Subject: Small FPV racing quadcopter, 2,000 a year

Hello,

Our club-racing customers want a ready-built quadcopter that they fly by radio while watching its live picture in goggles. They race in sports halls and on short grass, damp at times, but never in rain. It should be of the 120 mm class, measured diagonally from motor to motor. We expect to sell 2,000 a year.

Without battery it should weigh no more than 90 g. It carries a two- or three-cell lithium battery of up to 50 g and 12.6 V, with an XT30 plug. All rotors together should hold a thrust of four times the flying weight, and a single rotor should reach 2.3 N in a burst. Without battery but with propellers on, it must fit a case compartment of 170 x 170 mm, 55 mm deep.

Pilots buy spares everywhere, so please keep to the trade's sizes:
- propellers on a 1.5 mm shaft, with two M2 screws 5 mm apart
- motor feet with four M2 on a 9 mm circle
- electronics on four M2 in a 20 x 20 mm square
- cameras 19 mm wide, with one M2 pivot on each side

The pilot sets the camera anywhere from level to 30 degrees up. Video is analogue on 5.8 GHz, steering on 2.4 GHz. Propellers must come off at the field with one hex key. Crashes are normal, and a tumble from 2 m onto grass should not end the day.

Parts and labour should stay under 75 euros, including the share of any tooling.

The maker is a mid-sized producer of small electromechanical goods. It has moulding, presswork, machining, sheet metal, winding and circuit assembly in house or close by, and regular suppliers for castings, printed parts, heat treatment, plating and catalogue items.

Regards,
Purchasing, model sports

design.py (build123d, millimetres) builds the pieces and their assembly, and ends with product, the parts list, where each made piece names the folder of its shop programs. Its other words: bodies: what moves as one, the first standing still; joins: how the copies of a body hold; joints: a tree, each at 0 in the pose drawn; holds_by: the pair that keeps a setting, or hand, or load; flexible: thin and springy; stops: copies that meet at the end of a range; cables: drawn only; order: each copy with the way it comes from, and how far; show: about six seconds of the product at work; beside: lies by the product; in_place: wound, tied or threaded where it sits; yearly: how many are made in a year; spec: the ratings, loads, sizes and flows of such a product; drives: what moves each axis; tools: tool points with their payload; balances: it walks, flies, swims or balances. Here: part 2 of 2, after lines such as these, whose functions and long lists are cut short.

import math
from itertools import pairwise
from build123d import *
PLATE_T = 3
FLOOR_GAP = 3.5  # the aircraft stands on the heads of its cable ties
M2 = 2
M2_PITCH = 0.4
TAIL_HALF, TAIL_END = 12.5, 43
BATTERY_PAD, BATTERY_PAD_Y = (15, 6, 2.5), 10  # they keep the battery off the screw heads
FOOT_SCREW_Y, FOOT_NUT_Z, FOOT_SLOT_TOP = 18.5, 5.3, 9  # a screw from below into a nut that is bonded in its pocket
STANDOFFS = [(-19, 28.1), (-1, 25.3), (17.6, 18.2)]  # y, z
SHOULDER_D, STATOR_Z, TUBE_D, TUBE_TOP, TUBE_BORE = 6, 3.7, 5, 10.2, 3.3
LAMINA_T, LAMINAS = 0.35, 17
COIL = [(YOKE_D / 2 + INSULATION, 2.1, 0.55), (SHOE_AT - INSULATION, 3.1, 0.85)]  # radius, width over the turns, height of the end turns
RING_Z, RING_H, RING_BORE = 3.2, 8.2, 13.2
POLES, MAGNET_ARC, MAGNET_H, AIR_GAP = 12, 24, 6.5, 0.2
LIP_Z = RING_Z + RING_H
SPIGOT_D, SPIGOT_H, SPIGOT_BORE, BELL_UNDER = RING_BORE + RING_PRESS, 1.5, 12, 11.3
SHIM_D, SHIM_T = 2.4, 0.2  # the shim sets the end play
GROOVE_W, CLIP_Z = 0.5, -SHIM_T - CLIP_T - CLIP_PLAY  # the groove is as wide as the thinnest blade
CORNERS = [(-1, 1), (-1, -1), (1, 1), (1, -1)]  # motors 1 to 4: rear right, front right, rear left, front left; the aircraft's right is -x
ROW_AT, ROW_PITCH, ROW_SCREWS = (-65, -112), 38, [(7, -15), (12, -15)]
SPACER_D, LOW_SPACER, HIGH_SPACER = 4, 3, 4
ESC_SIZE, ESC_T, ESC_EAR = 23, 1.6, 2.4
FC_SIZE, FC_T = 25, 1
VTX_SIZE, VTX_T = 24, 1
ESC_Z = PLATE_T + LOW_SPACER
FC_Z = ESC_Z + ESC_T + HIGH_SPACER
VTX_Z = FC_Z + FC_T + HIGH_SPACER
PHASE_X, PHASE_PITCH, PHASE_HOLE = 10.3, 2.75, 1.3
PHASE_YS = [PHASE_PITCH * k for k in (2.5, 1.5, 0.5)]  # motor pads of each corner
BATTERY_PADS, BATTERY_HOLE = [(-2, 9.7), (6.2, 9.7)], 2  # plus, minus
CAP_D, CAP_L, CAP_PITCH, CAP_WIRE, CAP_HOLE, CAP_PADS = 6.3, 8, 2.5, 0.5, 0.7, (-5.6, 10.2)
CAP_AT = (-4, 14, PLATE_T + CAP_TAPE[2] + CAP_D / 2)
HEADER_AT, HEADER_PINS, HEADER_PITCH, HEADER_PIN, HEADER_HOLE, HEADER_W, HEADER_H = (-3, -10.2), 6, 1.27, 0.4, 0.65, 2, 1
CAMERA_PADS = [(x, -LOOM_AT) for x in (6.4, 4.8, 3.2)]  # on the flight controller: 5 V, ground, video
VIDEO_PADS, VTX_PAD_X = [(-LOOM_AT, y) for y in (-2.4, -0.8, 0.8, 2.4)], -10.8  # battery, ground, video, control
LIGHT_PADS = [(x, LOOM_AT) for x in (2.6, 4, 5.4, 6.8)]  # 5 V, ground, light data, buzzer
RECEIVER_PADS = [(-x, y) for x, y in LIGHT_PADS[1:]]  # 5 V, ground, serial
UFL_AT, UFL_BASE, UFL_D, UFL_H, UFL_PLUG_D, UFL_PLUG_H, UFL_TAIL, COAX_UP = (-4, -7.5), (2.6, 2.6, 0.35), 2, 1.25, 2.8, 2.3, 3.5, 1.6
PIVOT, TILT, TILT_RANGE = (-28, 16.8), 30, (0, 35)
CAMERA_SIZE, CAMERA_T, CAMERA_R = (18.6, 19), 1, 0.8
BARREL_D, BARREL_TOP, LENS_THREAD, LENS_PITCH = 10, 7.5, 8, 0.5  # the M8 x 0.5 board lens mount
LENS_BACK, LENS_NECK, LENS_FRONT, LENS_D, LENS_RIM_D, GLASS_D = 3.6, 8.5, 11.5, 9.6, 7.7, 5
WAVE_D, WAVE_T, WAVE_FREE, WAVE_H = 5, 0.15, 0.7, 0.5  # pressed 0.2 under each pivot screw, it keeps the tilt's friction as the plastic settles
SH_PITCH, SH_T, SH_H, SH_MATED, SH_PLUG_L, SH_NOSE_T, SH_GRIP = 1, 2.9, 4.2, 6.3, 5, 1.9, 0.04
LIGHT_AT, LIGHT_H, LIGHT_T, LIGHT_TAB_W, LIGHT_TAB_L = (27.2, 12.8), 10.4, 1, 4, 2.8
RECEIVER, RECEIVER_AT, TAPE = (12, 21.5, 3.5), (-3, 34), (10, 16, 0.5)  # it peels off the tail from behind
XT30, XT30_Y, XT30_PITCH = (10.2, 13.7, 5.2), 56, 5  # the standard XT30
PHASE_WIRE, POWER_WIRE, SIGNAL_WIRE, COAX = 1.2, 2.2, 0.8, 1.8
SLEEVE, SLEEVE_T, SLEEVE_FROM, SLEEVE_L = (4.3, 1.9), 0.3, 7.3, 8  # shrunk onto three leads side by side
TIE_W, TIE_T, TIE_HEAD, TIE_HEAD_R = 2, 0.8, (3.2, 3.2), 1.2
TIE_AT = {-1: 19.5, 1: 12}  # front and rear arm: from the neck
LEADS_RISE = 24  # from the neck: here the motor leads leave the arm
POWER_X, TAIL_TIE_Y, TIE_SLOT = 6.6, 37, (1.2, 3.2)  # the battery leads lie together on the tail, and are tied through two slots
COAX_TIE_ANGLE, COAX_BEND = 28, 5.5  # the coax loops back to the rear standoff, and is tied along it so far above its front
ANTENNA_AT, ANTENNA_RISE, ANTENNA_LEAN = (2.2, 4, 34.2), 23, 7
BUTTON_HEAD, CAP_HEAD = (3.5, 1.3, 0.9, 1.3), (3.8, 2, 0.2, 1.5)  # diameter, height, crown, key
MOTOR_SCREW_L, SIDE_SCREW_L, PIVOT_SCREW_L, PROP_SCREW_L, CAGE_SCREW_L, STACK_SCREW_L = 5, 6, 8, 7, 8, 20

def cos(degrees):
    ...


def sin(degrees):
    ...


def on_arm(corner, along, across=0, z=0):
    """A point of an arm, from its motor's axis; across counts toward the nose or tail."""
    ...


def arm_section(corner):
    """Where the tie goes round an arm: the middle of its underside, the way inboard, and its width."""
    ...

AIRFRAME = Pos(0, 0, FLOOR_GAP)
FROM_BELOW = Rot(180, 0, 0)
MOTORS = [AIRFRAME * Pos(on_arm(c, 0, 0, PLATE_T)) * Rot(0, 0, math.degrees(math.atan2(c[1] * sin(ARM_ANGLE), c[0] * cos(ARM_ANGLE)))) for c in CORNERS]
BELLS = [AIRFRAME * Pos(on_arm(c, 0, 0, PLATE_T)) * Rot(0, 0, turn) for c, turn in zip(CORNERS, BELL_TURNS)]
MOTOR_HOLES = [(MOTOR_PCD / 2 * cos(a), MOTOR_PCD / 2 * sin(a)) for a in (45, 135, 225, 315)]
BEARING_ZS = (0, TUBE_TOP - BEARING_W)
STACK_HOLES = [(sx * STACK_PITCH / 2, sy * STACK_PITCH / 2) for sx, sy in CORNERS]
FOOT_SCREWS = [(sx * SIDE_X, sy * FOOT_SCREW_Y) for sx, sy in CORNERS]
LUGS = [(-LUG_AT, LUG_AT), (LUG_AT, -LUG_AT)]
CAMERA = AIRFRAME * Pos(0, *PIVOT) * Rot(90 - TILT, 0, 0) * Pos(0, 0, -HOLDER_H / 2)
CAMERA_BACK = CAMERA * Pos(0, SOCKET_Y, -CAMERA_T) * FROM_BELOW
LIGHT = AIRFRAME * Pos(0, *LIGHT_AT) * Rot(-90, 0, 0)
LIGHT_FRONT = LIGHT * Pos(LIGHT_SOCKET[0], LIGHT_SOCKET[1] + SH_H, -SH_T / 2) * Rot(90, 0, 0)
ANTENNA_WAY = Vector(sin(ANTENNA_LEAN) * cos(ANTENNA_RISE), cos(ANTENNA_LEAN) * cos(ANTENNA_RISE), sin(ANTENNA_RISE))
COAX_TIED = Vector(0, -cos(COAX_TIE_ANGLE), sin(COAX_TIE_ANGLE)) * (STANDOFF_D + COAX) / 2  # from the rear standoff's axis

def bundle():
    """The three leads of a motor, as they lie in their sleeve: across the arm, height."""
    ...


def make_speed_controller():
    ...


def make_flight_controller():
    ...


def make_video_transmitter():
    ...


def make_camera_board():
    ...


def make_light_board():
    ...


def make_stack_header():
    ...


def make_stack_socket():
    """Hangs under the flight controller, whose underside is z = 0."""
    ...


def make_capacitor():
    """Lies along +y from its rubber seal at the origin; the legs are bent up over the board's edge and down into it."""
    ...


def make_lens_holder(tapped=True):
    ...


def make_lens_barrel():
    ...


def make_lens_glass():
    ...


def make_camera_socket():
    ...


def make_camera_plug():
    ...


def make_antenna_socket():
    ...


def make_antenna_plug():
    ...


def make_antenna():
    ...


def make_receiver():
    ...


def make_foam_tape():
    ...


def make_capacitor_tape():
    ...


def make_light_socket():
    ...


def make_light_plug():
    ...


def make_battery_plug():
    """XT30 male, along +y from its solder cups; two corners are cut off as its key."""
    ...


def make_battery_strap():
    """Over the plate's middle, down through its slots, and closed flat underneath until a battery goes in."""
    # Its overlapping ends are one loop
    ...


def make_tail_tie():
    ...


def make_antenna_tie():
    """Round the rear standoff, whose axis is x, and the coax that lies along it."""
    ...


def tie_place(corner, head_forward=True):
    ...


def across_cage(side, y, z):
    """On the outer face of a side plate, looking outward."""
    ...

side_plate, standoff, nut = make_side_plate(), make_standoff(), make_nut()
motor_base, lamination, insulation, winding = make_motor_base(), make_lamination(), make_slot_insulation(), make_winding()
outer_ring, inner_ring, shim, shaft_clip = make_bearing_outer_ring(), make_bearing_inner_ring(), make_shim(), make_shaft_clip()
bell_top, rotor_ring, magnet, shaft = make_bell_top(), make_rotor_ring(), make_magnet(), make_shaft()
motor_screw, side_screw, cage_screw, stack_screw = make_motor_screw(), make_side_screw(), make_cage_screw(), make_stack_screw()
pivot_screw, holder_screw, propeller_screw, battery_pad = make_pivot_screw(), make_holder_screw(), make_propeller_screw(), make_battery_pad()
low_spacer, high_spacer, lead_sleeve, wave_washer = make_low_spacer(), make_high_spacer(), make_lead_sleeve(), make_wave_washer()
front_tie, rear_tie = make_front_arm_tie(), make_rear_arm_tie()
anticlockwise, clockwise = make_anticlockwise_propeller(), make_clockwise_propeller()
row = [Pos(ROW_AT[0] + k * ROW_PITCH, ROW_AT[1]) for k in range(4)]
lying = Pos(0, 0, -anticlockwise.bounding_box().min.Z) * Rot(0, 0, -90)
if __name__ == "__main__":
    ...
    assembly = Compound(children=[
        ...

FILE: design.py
        *[across_cage(side, y, z) * side_screw for side in (-1, 1) for y, z in STANDOFFS],  # Standoff screw
        *[AIRFRAME * Pos(x, y, 0) * FROM_BELOW * cage_screw for x, y in FOOT_SCREWS],  # Cage screw
        *[AIRFRAME * Pos(x, y, FOOT_NUT_Z) * nut for x, y in FOOT_SCREWS],  # Cage nut
        *[motor * motor_base for motor in MOTORS],  # Motor base
        *[motor * Pos(0, 0, STATOR_Z + k * LAMINA_T) * lamination for motor in MOTORS for k in range(LAMINAS)],  # Lamination
        *[motor * Pos(0, 0, STATOR_Z) * insulation for motor in MOTORS],  # Slot insulation
        *[motor * winding for motor in MOTORS],  # Winding
        *[motor * Pos(0, 0, z) * outer_ring for motor in MOTORS for z in BEARING_ZS],  # Bearing outer ring
        *[motor * Pos(0, 0, z) * inner_ring for motor in MOTORS for z in BEARING_ZS],  # Bearing inner ring
        *[bell * bell_top for bell in BELLS],  # Bell top
        *[bell * Pos(0, 0, RING_Z) * rotor_ring for bell in BELLS],  # Rotor ring
        *[bell * Rot(0, 0, k * 360 / POLES) * Pos(0, 0, LIP_Z - SPIGOT_H - MAGNET_H) * magnet for bell in BELLS for k in range(POLES)],  # Magnet
        *[bell * shaft for bell in BELLS],  # Shaft
        *[motor * Pos(0, 0, -SHIM_T) * shim for motor in MOTORS],  # Shim
        *[motor * Pos(0, 0, CLIP_Z) * shaft_clip for motor in MOTORS],  # Shaft clip
        *[motor * Pos(x, y, -PLATE_T) * FROM_BELOW * motor_screw for motor in MOTORS for x, y in MOTOR_HOLES],  # Motor screw
        *[motor * Pos(-SLEEVE_FROM, 0, SLEEVE[1] / 2) * Rot(0, -90, 0) * lead_sleeve for motor in MOTORS],  # Lead sleeve
        *[tie_place(corner, corner[0] < 0) * front_tie for corner in CORNERS[1::2]],  # Front arm tie
        *[tie_place(corner) * rear_tie for corner in CORNERS[::2]],  # Rear arm tie
        *[AIRFRAME * Pos(x, y, 0) * FROM_BELOW * stack_screw for x, y in STACK_HOLES],  # Stack screw
        *[AIRFRAME * Pos(x, y, PLATE_T) * low_spacer for x, y in STACK_HOLES],  # Low spacer
        *[AIRFRAME * Pos(x, y, z - HIGH_SPACER) * high_spacer for z in (FC_Z, VTX_Z) for x, y in STACK_HOLES],  # High spacer
        *[AIRFRAME * Pos(x, y, VTX_Z + VTX_T) * nut for x, y in STACK_HOLES],  # Stack nut
        AIRFRAME * Pos(0, 0, ESC_Z) * make_speed_controller(),  # Speed controller
        AIRFRAME * Pos(*HEADER_AT, ESC_Z + ESC_T) * make_stack_header(),  # Stack header
        AIRFRAME * Pos(*CAP_AT) * make_capacitor(),  # Capacitor
        AIRFRAME * Pos(0, 0, FC_Z) * make_flight_controller(),  # Flight controller
        AIRFRAME * Pos(*HEADER_AT, FC_Z) * make_stack_socket(),  # Stack socket
        AIRFRAME * Pos(0, 0, VTX_Z) * make_video_transmitter(),  # Video transmitter
        AIRFRAME * Pos(*UFL_AT, VTX_Z + VTX_T) * make_antenna_socket(),  # Antenna socket
        AIRFRAME * Pos(*UFL_AT, VTX_Z + VTX_T) * Rot(0, 0, 180) * make_antenna_plug(),  # Antenna plug
        AIRFRAME * Plane(ANTENNA_AT, z_dir=ANTENNA_WAY).location * make_antenna(),  # Antenna
        AIRFRAME * Pos(0, *STANDOFFS[2]) * make_antenna_tie(),  # Antenna tie
        CAMERA * make_lens_holder(),  # Lens holder
        CAMERA * make_lens_barrel(),  # Lens barrel
        CAMERA * make_lens_glass(),  # Lens glass
        CAMERA * Pos(0, 0, -CAMERA_T) * make_camera_board(),  # Camera board
        *[CAMERA * Pos(x, y, -CAMERA_T) * FROM_BELOW * holder_screw for x, y in LUGS],  # Holder screw
        CAMERA_BACK * make_camera_socket(),  # Camera socket
        CAMERA_BACK * make_camera_plug(),  # Camera plug
        *[across_cage(side, *PIVOT) * wave_washer for side in (-1, 1)],  # Wave washer
        *[across_cage(side, *PIVOT) * Pos(0, 0, WAVE_H) * pivot_screw for side in (-1, 1)],  # Pivot screw
        LIGHT * make_light_board(),  # Light board
        LIGHT_FRONT * make_light_socket(),  # Light socket
        LIGHT_FRONT * make_light_plug(),  # Light plug
        AIRFRAME * Pos(*RECEIVER_AT, PLATE_T) * make_foam_tape(),  # Foam tape
        AIRFRAME * Pos(*RECEIVER_AT, PLATE_T + TAPE[2]) * make_receiver(),  # Receiver
        AIRFRAME * Pos(CAP_AT[0], CAP_AT[1] + CAP_L / 2, PLATE_T) * make_capacitor_tape(),  # Capacitor tape
        *[AIRFRAME * Pos(0, end * BATTERY_PAD_Y) * FROM_BELOW * battery_pad for end in (-1, 1)],  # Battery pad
        AIRFRAME * Pos(POWER_X, TAIL_TIE_Y, 0) * make_tail_tie(),  # Tail tie
        AIRFRAME * make_battery_strap(),  # Battery strap
        Pos(POWER_X, XT30_Y, 0) * make_battery_plug(),  # Battery plug
        *[place * lying * anticlockwise for place in row[:2]],  # Anticlockwise propeller
        *[place * lying * clockwise for place in row[2:]],  # Clockwise propeller
        *[place * Pos(x, y, CAP_HEAD[1]) * FROM_BELOW * propeller_screw for place in row for x, y in ROW_SCREWS],  # Propeller screw
    ])


# ---- Wiring
UP, DOWN, LEFT, RIGHT, AHEAD, BACK = (0, 0, 1), (0, 0, -1), (-1, 0, 0), (1, 0, 0), (0, -1, 0), (0, 1, 0)


def point(place, at, way, body="frame"):
    """A point of a cable and its direction there, both given in that place's coordinates."""
    start = (place * Pos(*at)).position
    return [body, list(start), list(((place * Pos(Vector(*at) + Vector(*way))).position - start).normalized())]


def cable(diameter, colour, *points):
    return {"d": diameter, "finish": f"{colour} rubber", "through": list(points)}


def motor_lead(corner, k):
    """Lead k of a motor: under the base's bridge, through the sleeve, under the tie, round the stack screw to its pad."""
    (sx, sy), (across, height), (middle, inboard, _) = corner, bundle()[k], arm_section(corner)
    along = on_arm(corner, 0) * -1
    beside = inboard.cross(Vector(0, 0, 1))
    beside *= across * math.copysign(1, beside.Y * sy)
    under_tie = middle + beside + Vector(0, 0, PLATE_T + PHASE_WIRE / 2 + 0.05)
    return cable(PHASE_WIRE, "black",
                 point(AIRFRAME, on_arm(corner, -COIL[1][0] + 0.25, across, PLATE_T + height), along),
                 point(AIRFRAME, on_arm(corner, 0.7 - SLEEVE_FROM - SLEEVE_L, across, PLATE_T + height), along),
                 point(AIRFRAME, under_tie, inboard),
                 point(AIRFRAME, under_tie + inboard * (LEADS_RISE - TIE_AT[sy]) + Vector(0, 0, 0.15), inboard + Vector(0, 0, 0.08)),
                 point(AIRFRAME, (sx * (14.2 + 0.7 * k), sy * (10.8 - 1.9 * k), ESC_Z + 1.3), (-sx * 0.6, -sy, 0.45)),
                 point(AIRFRAME, (sx * PHASE_X, sy * PHASE_YS[k], ESC_Z + ESC_T + PHASE_WIRE / 2), (-sx, -sy * 0.8, -0.1)))


def battery_lead(side, pad, colour):
    """Down from its pad onto the tail, flat under the tie, and over the tail's end to the plug."""
    return cable(POWER_WIRE, colour,
                 point(AIRFRAME, (*pad, ESC_Z + ESC_T + POWER_WIRE / 2), ((POWER_X - pad[0]) / 10, 1, 0.15)),
                 *[point(AIRFRAME, (POWER_X + side * POWER_WIRE / 2, y, PLATE_T + POWER_WIRE / 2), BACK) for y in (LIGHT_AT[0] - 2, TAIL_TIE_Y, TAIL_END)],
                 point(Pos(POWER_X, XT30_Y, 0), (side * XT30_PITCH / 2, 0, XT30[2] / 2), BACK))


def camera_lead(k, colour):
    """It makes a loop behind the camera, long enough to be plugged in before the cage comes down."""
    pad, beside = CAMERA_PADS[k], (1 - k) * SH_PITCH
    return cable(SIGNAL_WIRE, colour,
                 *[point(AIRFRAME, (pad[0], y, ON_FC), AHEAD) for y in (pad[1], -FC_SIZE / 2)], point(AIRFRAME, (pad[0], -15.2, 15.6), UP), point(AIRFRAME, (0, -15.2, 19.3 + beside), LEFT),
                 point(AIRFRAME, (-4.6 - beside, -15.2, 15.5), DOWN), point(AIRFRAME, (-3.5 - beside, -14.6, 9), (0.3, 0, -1)),
                 point(AIRFRAME, (-1 - beside, -18.6, 4.8), (0.3, -1, 0)), point(CAMERA_BACK, (-beside, 0, SH_MATED), DOWN, "camera"))


def video_lead(k, colour):
    """Out over the flight controller's edge, and in a half circle up to the transmitter."""
    (x, y), edge, bend = VIDEO_PADS[k], -FC_SIZE / 2, (ON_VTX - ON_FC) / 2
    return cable(SIGNAL_WIRE, colour,
                 point(AIRFRAME, (x, y, ON_FC), LEFT), point(AIRFRAME, (edge, y, ON_FC), LEFT), point(AIRFRAME, (edge - bend, y, ON_FC + bend), UP),
                 point(AIRFRAME, (edge, y, ON_VTX), RIGHT), point(AIRFRAME, (VTX_PAD_X, y, ON_VTX), RIGHT))


def light_lead(k, colour):
    """It hangs in a bight under the rear standoff, which lets the plug out of its socket."""
    pad, beside, bend = LIGHT_PADS[k], (k - 1.5) * SH_PITCH, 2.5
    return cable(SIGNAL_WIRE, colour,
                 *[point(AIRFRAME, (pad[0], y, ON_FC), BACK) for y in (pad[1], 13.2)], point(AIRFRAME, (pad[0], 15.7, ON_FC - bend), DOWN),
                 point(LIGHT_FRONT, (beside, -3 * bend, -1.6), (0, 1, 0)), point(LIGHT_FRONT, (beside, -2 * bend, bend - 1.6), UP), point(LIGHT_FRONT, (beside, -2 * bend, SH_MATED), UP),
                 point(LIGHT_FRONT, (beside, -bend, SH_MATED + bend), (0, 1, 0)), point(LIGHT_FRONT, (beside, 0, SH_MATED), DOWN))


def coax():
    """Back over the transmitter, along the rear standoff under the tie, forward again and up through the top plate."""
    start, tied = Vector(UFL_AT[0], UFL_AT[1] + UFL_TAIL, VTX_Z + VTX_T + COAX_UP), Vector(0, *STANDOFFS[2]) + COAX_TIED
    left, right = (tied + Vector(side * (COAX_BEND + TIE_W / 2), -COAX_BEND, 0.4) for side in (-1, 1))
    return cable(COAX, "#e9dcc0",
                 point(AIRFRAME, start, BACK), point(AIRFRAME, left, BACK), *[point(AIRFRAME, tied + Vector(side * TIE_W / 2, 0, 0), RIGHT) for side in (-1, 1)], point(AIRFRAME, right, AHEAD),
                 point(AIRFRAME, (2, -3.7, 20.3), (-0.3, -1, 0)), point(AIRFRAME, (0, -9.4, 25.8), UP), point(AIRFRAME, (0.4, -6, 30.8), ANTENNA_WAY + Vector(0, 0, -0.05)),
                 point(AIRFRAME, ANTENNA_AT, ANTENNA_WAY))


ON_FC, ON_VTX = FC_Z + FC_T + SIGNAL_WIRE / 2, VTX_Z + VTX_T + SIGNAL_WIRE / 2
ON_RECEIVER = PLATE_T + TAPE[2] + RECEIVER[2]
# Rails: battery 7.4 to 12.6 V, through the XT30 and two 18 AWG leads to the speed controller and its capacitor: 4 A in hover, 17 A with all motors at their rating, 30 A in bursts.
#   A shunt in the return tells the four controllers the battery's current: they hold it to 30 A, and open the bridges at 50 A (a blocked propeller).
#   A flight battery has no fuse or cut-out: the flight controller measures it and sounds the buzzer when it is low.
#   12 V, 20 mA, for the gate drivers, stepped up from 3.3 V on the speed controller, so that they stay on when two cells sag.
#   Battery, 0.6 A of the 1 A that a pin bears, by the stack header to the flight controller, and 0.3 A on by the side loom to the video transmitter.
#   5 V, 3 A, from the flight controller's converter to camera (0.1 A), receiver (0.03 A), lights and buzzer (0.2 A); 3.3 V is made on each board.
#   USB, 0.5 A, feeds the 5 V rail alone: a diode before the converter keeps it from the battery's rail, the transmitter and the speed controller.
# Motors 1 to 4: bridges 1 to 4 of the speed controller, 13 A each (7 milliohms, 1.2 W), by three 26 AWG silicone leads in the rotor's wash; throttle by the stack header.
#   Rotor position comes from the back EMF on the same leads against their star point, and the bridges brake. Their gate drivers hold them off in reset.
# Sensors: gyro and accelerometer on the flight controller (SPI); camera by its loom to the display chip, then the side loom, transmitter and coax.
# Stop: the radio's arming switch or a lost link, by the receiver's loom to a serial input, ends all four throttle signals; the XT30 isolates.
cables = [
    *[motor_lead(corner, k) for corner in CORNERS for k in range(3)],
    *[battery_lead(side, pad, colour) for side, pad, colour in zip((-1, 1), BATTERY_PADS, ("red", "black"))],
    *[video_lead(k, colour) for k, colour in enumerate(("red", "black", "yellow", "white"))],
    *[camera_lead(k, colour) for k, colour in enumerate(("red", "black", "yellow"))],
    *[light_lead(k, colour) for k, colour in enumerate(("red", "black", "green", "blue"))],
    *[cable(SIGNAL_WIRE, colour, point(AIRFRAME, (*pad, ON_FC), (0, 1, 0.1)), point(AIRFRAME, (pad[0], 20, 13.4), BACK), point(AIRFRAME, (pad[0], RECEIVER_AT[1] - 9.5, ON_RECEIVER), DOWN))
      for pad, colour in zip(RECEIVER_PADS, ("red", "black", "white"))],
    coax(),
]


# ---- Product
def copies(name, first, count=1):
    return [f"{name}-{first + k}" for k in range(count)]


def of_motor(name, motor, each=1):
    """The copies of a piece in motor 1, 2, 3 or 4."""
    return copies(name, (motor - 1) * each + 1, each)


def put(names, way, travel):
    return {"put": names, "from": list(way), "travel": travel}


def thread(male, diameter, pitch, start, end):
    return {"male": male, "d": diameter, "pitch": pitch, "from": list(start), "to": list(end)}


def m2_screw(head, length, patch=True):
    """Every M2 screw that goes into metal is locked against the rotors' vibration."""
    return {"bought": f"socket {head} screw M2 x {length}" + ", with nylon locking patch" * patch, "material": "steel", "finish": "blackened steel",
            "threads": [thread(True, M2, M2_PITCH, (0, 0, 0), (0, 0, -length))]}


LENS_WAY = Vector(0, -cos(TILT), sin(TILT))
NUMBERS = (1, 2, 3, 4)


def motor_steps(n):
    bearings = [[outer, inner] for outer, inner in zip(of_motor("Bearing outer ring", n, 2), of_motor("Bearing inner ring", n, 2))]
    laminations = of_motor("Lamination", n, LAMINAS)
    return [
        {"put": [f"Motor base-{n}"]}, put(bearings[0], DOWN, 4), put(bearings[1], UP, 4),
        {"group": f"stator {n}", "steps": [  # bonded into a pack on a mandrel with the tube's flat, then coated and wound
            {"put": laminations[:1]}, *[put([name], UP, 8) for name in laminations[1:]],
            {"put": [f"Slot insulation-{n}"], "in_place": "poured"}, {"put": [f"Winding-{n}"], "in_place": "wound"}]},
        put([f"@stator {n}"], UP, 10),
        # Each finished rotor is balanced on its shaft with a dab of putty
        {"group": f"rotor {n}", "steps": [{"put": [f"Bell top-{n}"]}, put([f"Shaft-{n}"], DOWN, 8), put([f"Rotor ring-{n}"], DOWN, 4), put(of_motor("Magnet", n, POLES), DOWN, 10)]},
        put([f"@rotor {n}"], UP, 15), put([f"Shim-{n}"], DOWN, 3), put([f"Shaft clip-{n}"], on_arm(CORNERS[n - 1], 0).normalized() * -1, 10),
    ]


CARBON = {"material": "phenolic laminate", "finish": "#2b2b2d plastic"}
PURPLE = {"material": "aluminium 6061-T6", "finish": "#c42fd0 anodised"}
NYLON = {"material": "pa66", "finish": "black plastic"}
TIE = {"bought": "cable tie 2 x 100, nylon, 50 N", **NYLON, "grams": 0.08, "flexible": True}
FOAM_TAPE = {"bought": "double-sided foam tape 0.5", "material": "foam", "finish": "grey foam"}
BEARING = {"bought": "ball bearing 681XZZ, 1.5 x 4 x 2", "material": "bearing steel", "finish": "steel"}
LENS = {"bought": "board lens M8 x 0.5, 2.3 mm, 120 degrees, with infrared filter"}
PROPELLER = {"material": "PA6", "finish": "#f08cc8 plastic"}  # nylon fills the thin blades, and polycarbonate would not
BESIDE = copies("Anticlockwise propeller", 1, 2) + copies("Clockwise propeller", 1, 2) + copies("Propeller screw", 1, 8)

product = {
    "name": "120 mm FPV racing quadcopter",
    "yearly": 2000,
    "pieces": {
        "X plate": {"folder": "x_plate", **CARBON},
        "Side plate": {"folder": "side_plate", **CARBON},
        "Top plate": {"folder": "top_plate", **CARBON},
        "Standoff": {"folder": "standoff", **PURPLE},
        "Motor base": {"folder": "motor_base", **PURPLE},
        "Bell top": {"folder": "bell_top", **PURPLE},
        "Rotor ring": {"folder": "rotor_ring", "material": "mild steel S235", "finish": "blackened steel"},
        "Lamination": {"folder": "lamination", "material": "electrical steel M270-35A", "finish": "steel"},
        "Shaft": {"folder": "shaft", "material": "stainless steel 420", "finish": "stainless steel"},
        "Anticlockwise propeller": {"folder": "anticlockwise_propeller", **PROPELLER},
        "Clockwise propeller": {"folder": "clockwise_propeller", **PROPELLER},
        "Lens holder": {"folder": "lens_holder", "material": "PC-ABS", "finish": "#161618 plastic"},
        "Speed controller": {"folder": "speed_controller", "material": "FR4", "finish": "black plastic"},
        "Flight controller": {"folder": "flight_controller", "material": "FR4", "finish": "black plastic"},
        "Video transmitter": {"folder": "video_transmitter", "material": "FR4", "finish": "black plastic"},
        "Camera board": {"folder": "camera_board", "material": "FR4", "finish": "#0c2148 plastic"},
        "Light board": {"folder": "light_board", "material": "FR4", "finish": "black plastic"},
        "Winding": {"bought": "enamelled copper wire 0.28, 9 coils of 9 turns in delta, 6000 rpm/V, 13 A", "material": "copper", "finish": "copper", "grams": 0.8},
        "Slot insulation": {"bought": "epoxy coating resin for stators, class F, 0.1 thick", "material": "resin", "finish": "#1f4a3a plastic", "grams": 0.06},
        "Magnet": {"bought": "neodymium arc magnet N52H, 6.5 x 2.7 x 0.9", "material": "neodymium", "finish": "nickel", "grams": 0.11},
        "Bearing outer ring": {**BEARING, "grams": 0.09},
        "Bearing inner ring": {**BEARING, "grams": 0.04},
        "Shim": {"bought": "shim ring 1.5 x 2.4 x 0.2", "material": "brass", "finish": "brass", "grams": 0.005},
        "Shaft clip": {"bought": "E-clip DIN 6799 1.2", "material": "spring steel", "finish": "blackened steel", "grams": 0.01, "flexible": True},
        "Motor screw": m2_screw("button head", MOTOR_SCREW_L),
        "Standoff screw": m2_screw("button head", SIDE_SCREW_L),
        "Pivot screw": m2_screw("button head", PIVOT_SCREW_L, patch=False),
        "Wave washer": {"bought": "wave spring washer 2.2 x 5 x 0.15, one wave, 0.7 free, 60 N/mm", "material": "spring steel", "finish": "blackened steel", "grams": 0.02, "flexible": True},
        "Cage screw": m2_screw("button head", CAGE_SCREW_L),
        "Stack screw": m2_screw("button head", STACK_SCREW_L),
        "Propeller screw": m2_screw("cap", PROP_SCREW_L),
        "Holder screw": {"bought": "TAPPING 1.4x4"},
        "Cage nut": {"bought": "ISO4032 M2", "finish": "blackened steel"},
        "Stack nut": {"bought": "ISO4032 M2", "finish": "blackened steel"},
        "Low spacer": {"bought": "round spacer M2 x 3, bore 2.2, outside 4, nylon", **NYLON, "grams": 0.03},
        "High spacer": {"bought": "round spacer M2 x 4, bore 2.2, outside 4, nylon", **NYLON, "grams": 0.04},
        "Stack header": {"bought": "pin header 1x6, 1.27 mm pitch, straight", **NYLON, "grams": 0.07},
        "Stack socket": {"bought": "pin socket 1x6, 1.27 mm pitch, 2.2 mm high", **NYLON, "grams": 0.09},
        "Capacitor": {"bought": "polymer electrolytic capacitor 220 uF 25 V, 6.3 x 8", "material": "aluminium", "finish": "black plastic", "grams": 0.45},
        "Lens barrel": {**LENS, "material": "ABS", "finish": "#161618 plastic", "grams": 0.4, "threads": [thread(True, LENS_THREAD, LENS_PITCH, (0, 0, LENS_NECK), (0, 0, LENS_BACK))]},
        "Lens glass": {**LENS, "material": "glass", "finish": "#23232b clear", "grams": 0.35},
        "Camera socket": {"bought": "JST SH socket, 3 poles, upright, 1 A", "material": "pa66", "finish": "#efe9d8 plastic", "grams": 0.07},
        "Camera plug": {"bought": "JST SH plug, 3 poles, 1 A", "material": "pa66", "finish": "white plastic", "grams": 0.04},
        "Light socket": {"bought": "JST SH socket, 4 poles, side entry, 1 A", "material": "pa66", "finish": "#efe9d8 plastic", "grams": 0.08},
        "Light plug": {"bought": "JST SH plug, 4 poles, 1 A", "material": "pa66", "finish": "white plastic", "grams": 0.05},
        "Antenna socket": {"bought": "U.FL socket, 50 ohm", "material": "brass", "finish": "gold", "grams": 0.02},
        "Antenna plug": {"bought": "U.FL plug for RG178, 50 ohm", "material": "brass", "finish": "gold", "grams": 0.06},
        "Antenna": {"bought": "sleeve dipole 5.8 GHz in heat-shrink", "material": "brass", "finish": "#262628 rubber", "grams": 0.6},
        "Receiver": {"bought": "radio receiver 2.4 GHz, sleeved wire aerial, serial output, 5 V 30 mA, sleeved", "material": "FR4", "finish": "#30343a plastic", "grams": 1.6},
        "Foam tape": {**FOAM_TAPE, "grams": 0.03},
        "Capacitor tape": {**FOAM_TAPE, "grams": 0.01},
        "Battery pad": {"bought": "self-adhesive silicone pad 15 x 6 x 2.5", "material": "silicone", "finish": "black rubber", "grams": 0.25},
        "Battery plug": {"bought": "XT30 plug, male, 30 A peak", "material": "pa66", "finish": "#f2b705 plastic", "grams": 1},
        "Battery strap": {"bought": "hook-and-loop strap 10 x 130", "material": "fabric", "finish": "black fabric", "grams": 1, "flexible": True},
        "Lead sleeve": {"bought": "heat-shrink sleeve 3 x 8", "material": "rubber", "finish": "#262628 rubber", "grams": 0.03},
        "Front arm tie": TIE,
        "Rear arm tie": TIE,
        "Tail tie": TIE,
        "Antenna tie": TIE,
    },
    "bodies": {
        "frame": ["X plate-1"],
        **{f"rotor {n}": [f"Bell top-{n}", f"Rotor ring-{n}", f"Shaft-{n}", f"Shim-{n}", f"Shaft clip-{n}", *of_motor("Magnet", n, POLES), *of_motor("Bearing inner ring", n, 2)] for n in NUMBERS},
        "camera": ["Lens holder-1", "Lens barrel-1", "Lens glass-1", "Camera board-1", "Camera socket-1", "Camera plug-1", *copies("Holder screw", 1, 2), *copies("Pivot screw", 1, 2)],
    },
    "joins": [
        *[[name, f"Motor base-{n}", "glue"] for n in NUMBERS for name in of_motor("Lamination", n, LAMINAS)],
        *[[*pair, "glue"] for n in NUMBERS for pair in pairwise([f"Slot insulation-{n}", *of_motor("Lamination", n, LAMINAS)])],
        *[[name, f"Motor base-{n}", "press"] for n in NUMBERS for name in of_motor("Bearing outer ring", n, 2)],
        *[[name, f"Rotor ring-{n}", "glue"] for n in NUMBERS for name in of_motor("Magnet", n, POLES)],
        *[[f"Rotor ring-{n}", f"Bell top-{n}", "press"] for n in NUMBERS],
        *[[f"Shaft-{n}", f"Bell top-{n}", "press"] for n in NUMBERS],
        *[[f"Shaft clip-{n}", f"Shaft-{n}", "snap"] for n in NUMBERS],
        *[[f"Cage nut-{n}", f"Side plate-{(n + 1) // 2}", "glue"] for n in NUMBERS],
        ["Stack header-1", "Speed controller-1", "solder"], ["Capacitor-1", "Speed controller-1", "solder"], ["Stack socket-1", "Flight controller-1", "solder"],
        ["Antenna socket-1", "Video transmitter-1", "solder"],
        ["Antenna plug-1", "Antenna socket-1", "press"],  # it snaps over a bead of the socket
        ["Light socket-1", "Light board-1", "solder"], ["Light plug-1", "Light socket-1", "press"],
        ["Camera socket-1", "Camera board-1", "solder"], ["Camera plug-1", "Camera socket-1", "press"], ["Lens barrel-1", "Lens holder-1", "glue"],
        ["Foam tape-1", "X plate-1", "glue"], ["Receiver-1", "Foam tape-1", "glue"], ["Capacitor tape-1", "X plate-1", "glue"],
        *[[name, "X plate-1", "glue"] for name in copies("Battery pad", 1, 2)],
        *[[name, "X plate-1", "tie"] for name in copies("Front arm tie", 1, 2) + copies("Rear arm tie", 1, 2) + ["Tail tie-1"]], ["Antenna tie-1", "Standoff-3", "tie"],
        ["Battery strap-1", "X plate-1", "tie"],  # threaded through two slots and closed by hook and loop
    ],
    "joints": [
        *[{"name": f"motor {n}", "type": "hinge", "on": "frame", "moves": f"rotor {n}", "at": list(motor.position), "axis": list(UP)} for n, motor in zip(NUMBERS, MOTORS)],
        {"name": "tilt", "type": "hinge", "on": "frame", "moves": "camera", "at": [0, PIVOT[0], PIVOT[1] + FLOOR_GAP], "axis": list(LEFT),
         "range": [limit - TILT for limit in TILT_RANGE], "holds_by": ["Side plate-1", "Lens holder-1"]},
    ],
    "stops": [{"joint": "tilt", "at": limit - TILT, "between": ["Lens holder-1", "Side plate-1"]} for limit in TILT_RANGE],
    # 1.59 mN m/A: rated at 7.5 A (1.4 N of thrust), peak at the bridge's 13 A (2.3 N); the speed is unloaded, 6000 rpm/V on 11.1 V.
    "drives": [{"joint": f"motor {n}", "by": [f"Winding-{n}", f"Rotor ring-{n}"], "rated": 0.012, "peak": 0.02, "speed": 6000 * 11.1 * 6} for n in NUMBERS],
    "tools": [{"on": "X plate-1", "at": [0, 0, FLOOR_GAP], "payload_kg": 0.05}],  # the battery
    "balances": True,
    "beside": BESIDE,  # the pilot screws them on: clockwise on motors 1 and 4, anticlockwise on 2 and 3
    "cables": cables,

    "order": [
        {"put": ["X plate-1"]},
        {"put": ["Battery strap-1"], "in_place": "threaded"},
        *[step for n in NUMBERS for step in ({"group": f"motor {n}", "steps": motor_steps(n)}, put([f"@motor {n}"], UP, 10), put(of_motor("Motor screw", n, 4), DOWN, 8))],
        {"put": copies("Lead sleeve", 1, 4), "in_place": "threaded"},
        put(copies("Stack screw", 1, 4), DOWN, 24), put(copies("Low spacer", 1, 4), UP, 20),
        {"group": "power", "steps": [{"put": ["Speed controller-1"]}, put(["Stack header-1"], UP, 5), put(["Capacitor-1"], UP, 5)]},
        put(["Capacitor tape-1"], UP, 20), put(["@power"], UP, 20), put(["Battery plug-1"], UP, 10),
        put(["Foam tape-1"], UP, 20), put(["Receiver-1"], UP, 20), put(copies("High spacer", 1, 4), UP, 16),
        {"group": "control", "steps": [{"put": ["Flight controller-1"]}, put(["Stack socket-1"], DOWN, 5)]},
        put(["@control"], UP, 16), put(copies("High spacer", 5, 4), UP, 12),
        {"group": "video", "steps": [{"put": ["Video transmitter-1"]}, put(["Antenna socket-1"], UP, 5), put(["Antenna plug-1"], UP, 5)]},
        put(["@video"], UP, 10), put(copies("Stack nut", 1, 4), UP, 6),
        {"group": "cage", "steps": [
            {"put": ["Side plate-1"]}, put(copies("Cage nut", 1, 2), LEFT, 6), put(copies("Standoff", 1, 3), RIGHT, 5), put(copies("Standoff screw", 1, 3), LEFT, 8),
            {"group": "lights", "steps": [{"put": ["Light board-1"]}, put(["Light socket-1"], (0, -1, 0), 5)]},
            put(["Top plate-1"], RIGHT, 25), put(["@lights"], RIGHT, 25),
            {"group": "camera", "steps": [
                {"put": ["Camera board-1"]}, put(["Camera socket-1"], -LENS_WAY, 5), put(["Lens holder-1"], LENS_WAY, 8), put(copies("Holder screw", 1, 2), -LENS_WAY, 8),
                put(["Lens barrel-1", "Lens glass-1"], LENS_WAY, 8)]},
            put(["@camera"], RIGHT, 25), put(["Wave washer-1"], LEFT, 3), put(["Pivot screw-1"], LEFT, 9),
            {"group": "second side", "steps": [{"put": ["Side plate-2"]}, put(copies("Cage nut", 3, 2), RIGHT, 6)]},
            put(["@second side"], RIGHT, 8), put(["Wave washer-2"], RIGHT, 3), put(copies("Standoff screw", 4, 3) + ["Pivot screw-2"], RIGHT, 9),
            put(["Camera plug-1"], -LENS_WAY, 6)]},  # with the cage held over the stack
        put(["@cage"], UP, 25), put(copies("Cage screw", 1, 4), DOWN, 10), put(["Light plug-1"], UP, 4),
        put(["Antenna-1"], ANTENNA_WAY, 10),  # it is one lead with its plug, and passes through the top plate as the cage comes down
        put(copies("Battery pad", 1, 2), DOWN, 6),
        {"put": copies("Front arm tie", 1, 2) + copies("Rear arm tie", 1, 2) + ["Tail tie-1", "Antenna tie-1"], "in_place": "tied"},
        put(BESIDE, UP, 10),
    ],
    "show": [
        {"move": {"tilt": -TILT}, "seconds": 1}, {"move": {"tilt": 0}, "seconds": 1}, {"light": True, "seconds": 0.5},
        {"move": {"motor 1": -2160, "motor 2": 2160, "motor 3": 2160, "motor 4": -2160}, "seconds": 3.5, "steady": True},
    ],
    "spec": {"grams": 78, "volts": 12.6, "loads": [{"on": f"Bell top-{n}", "newtons": 2.3, "way": list(UP)} for n in NUMBERS]},  # thrust at 13 A
}
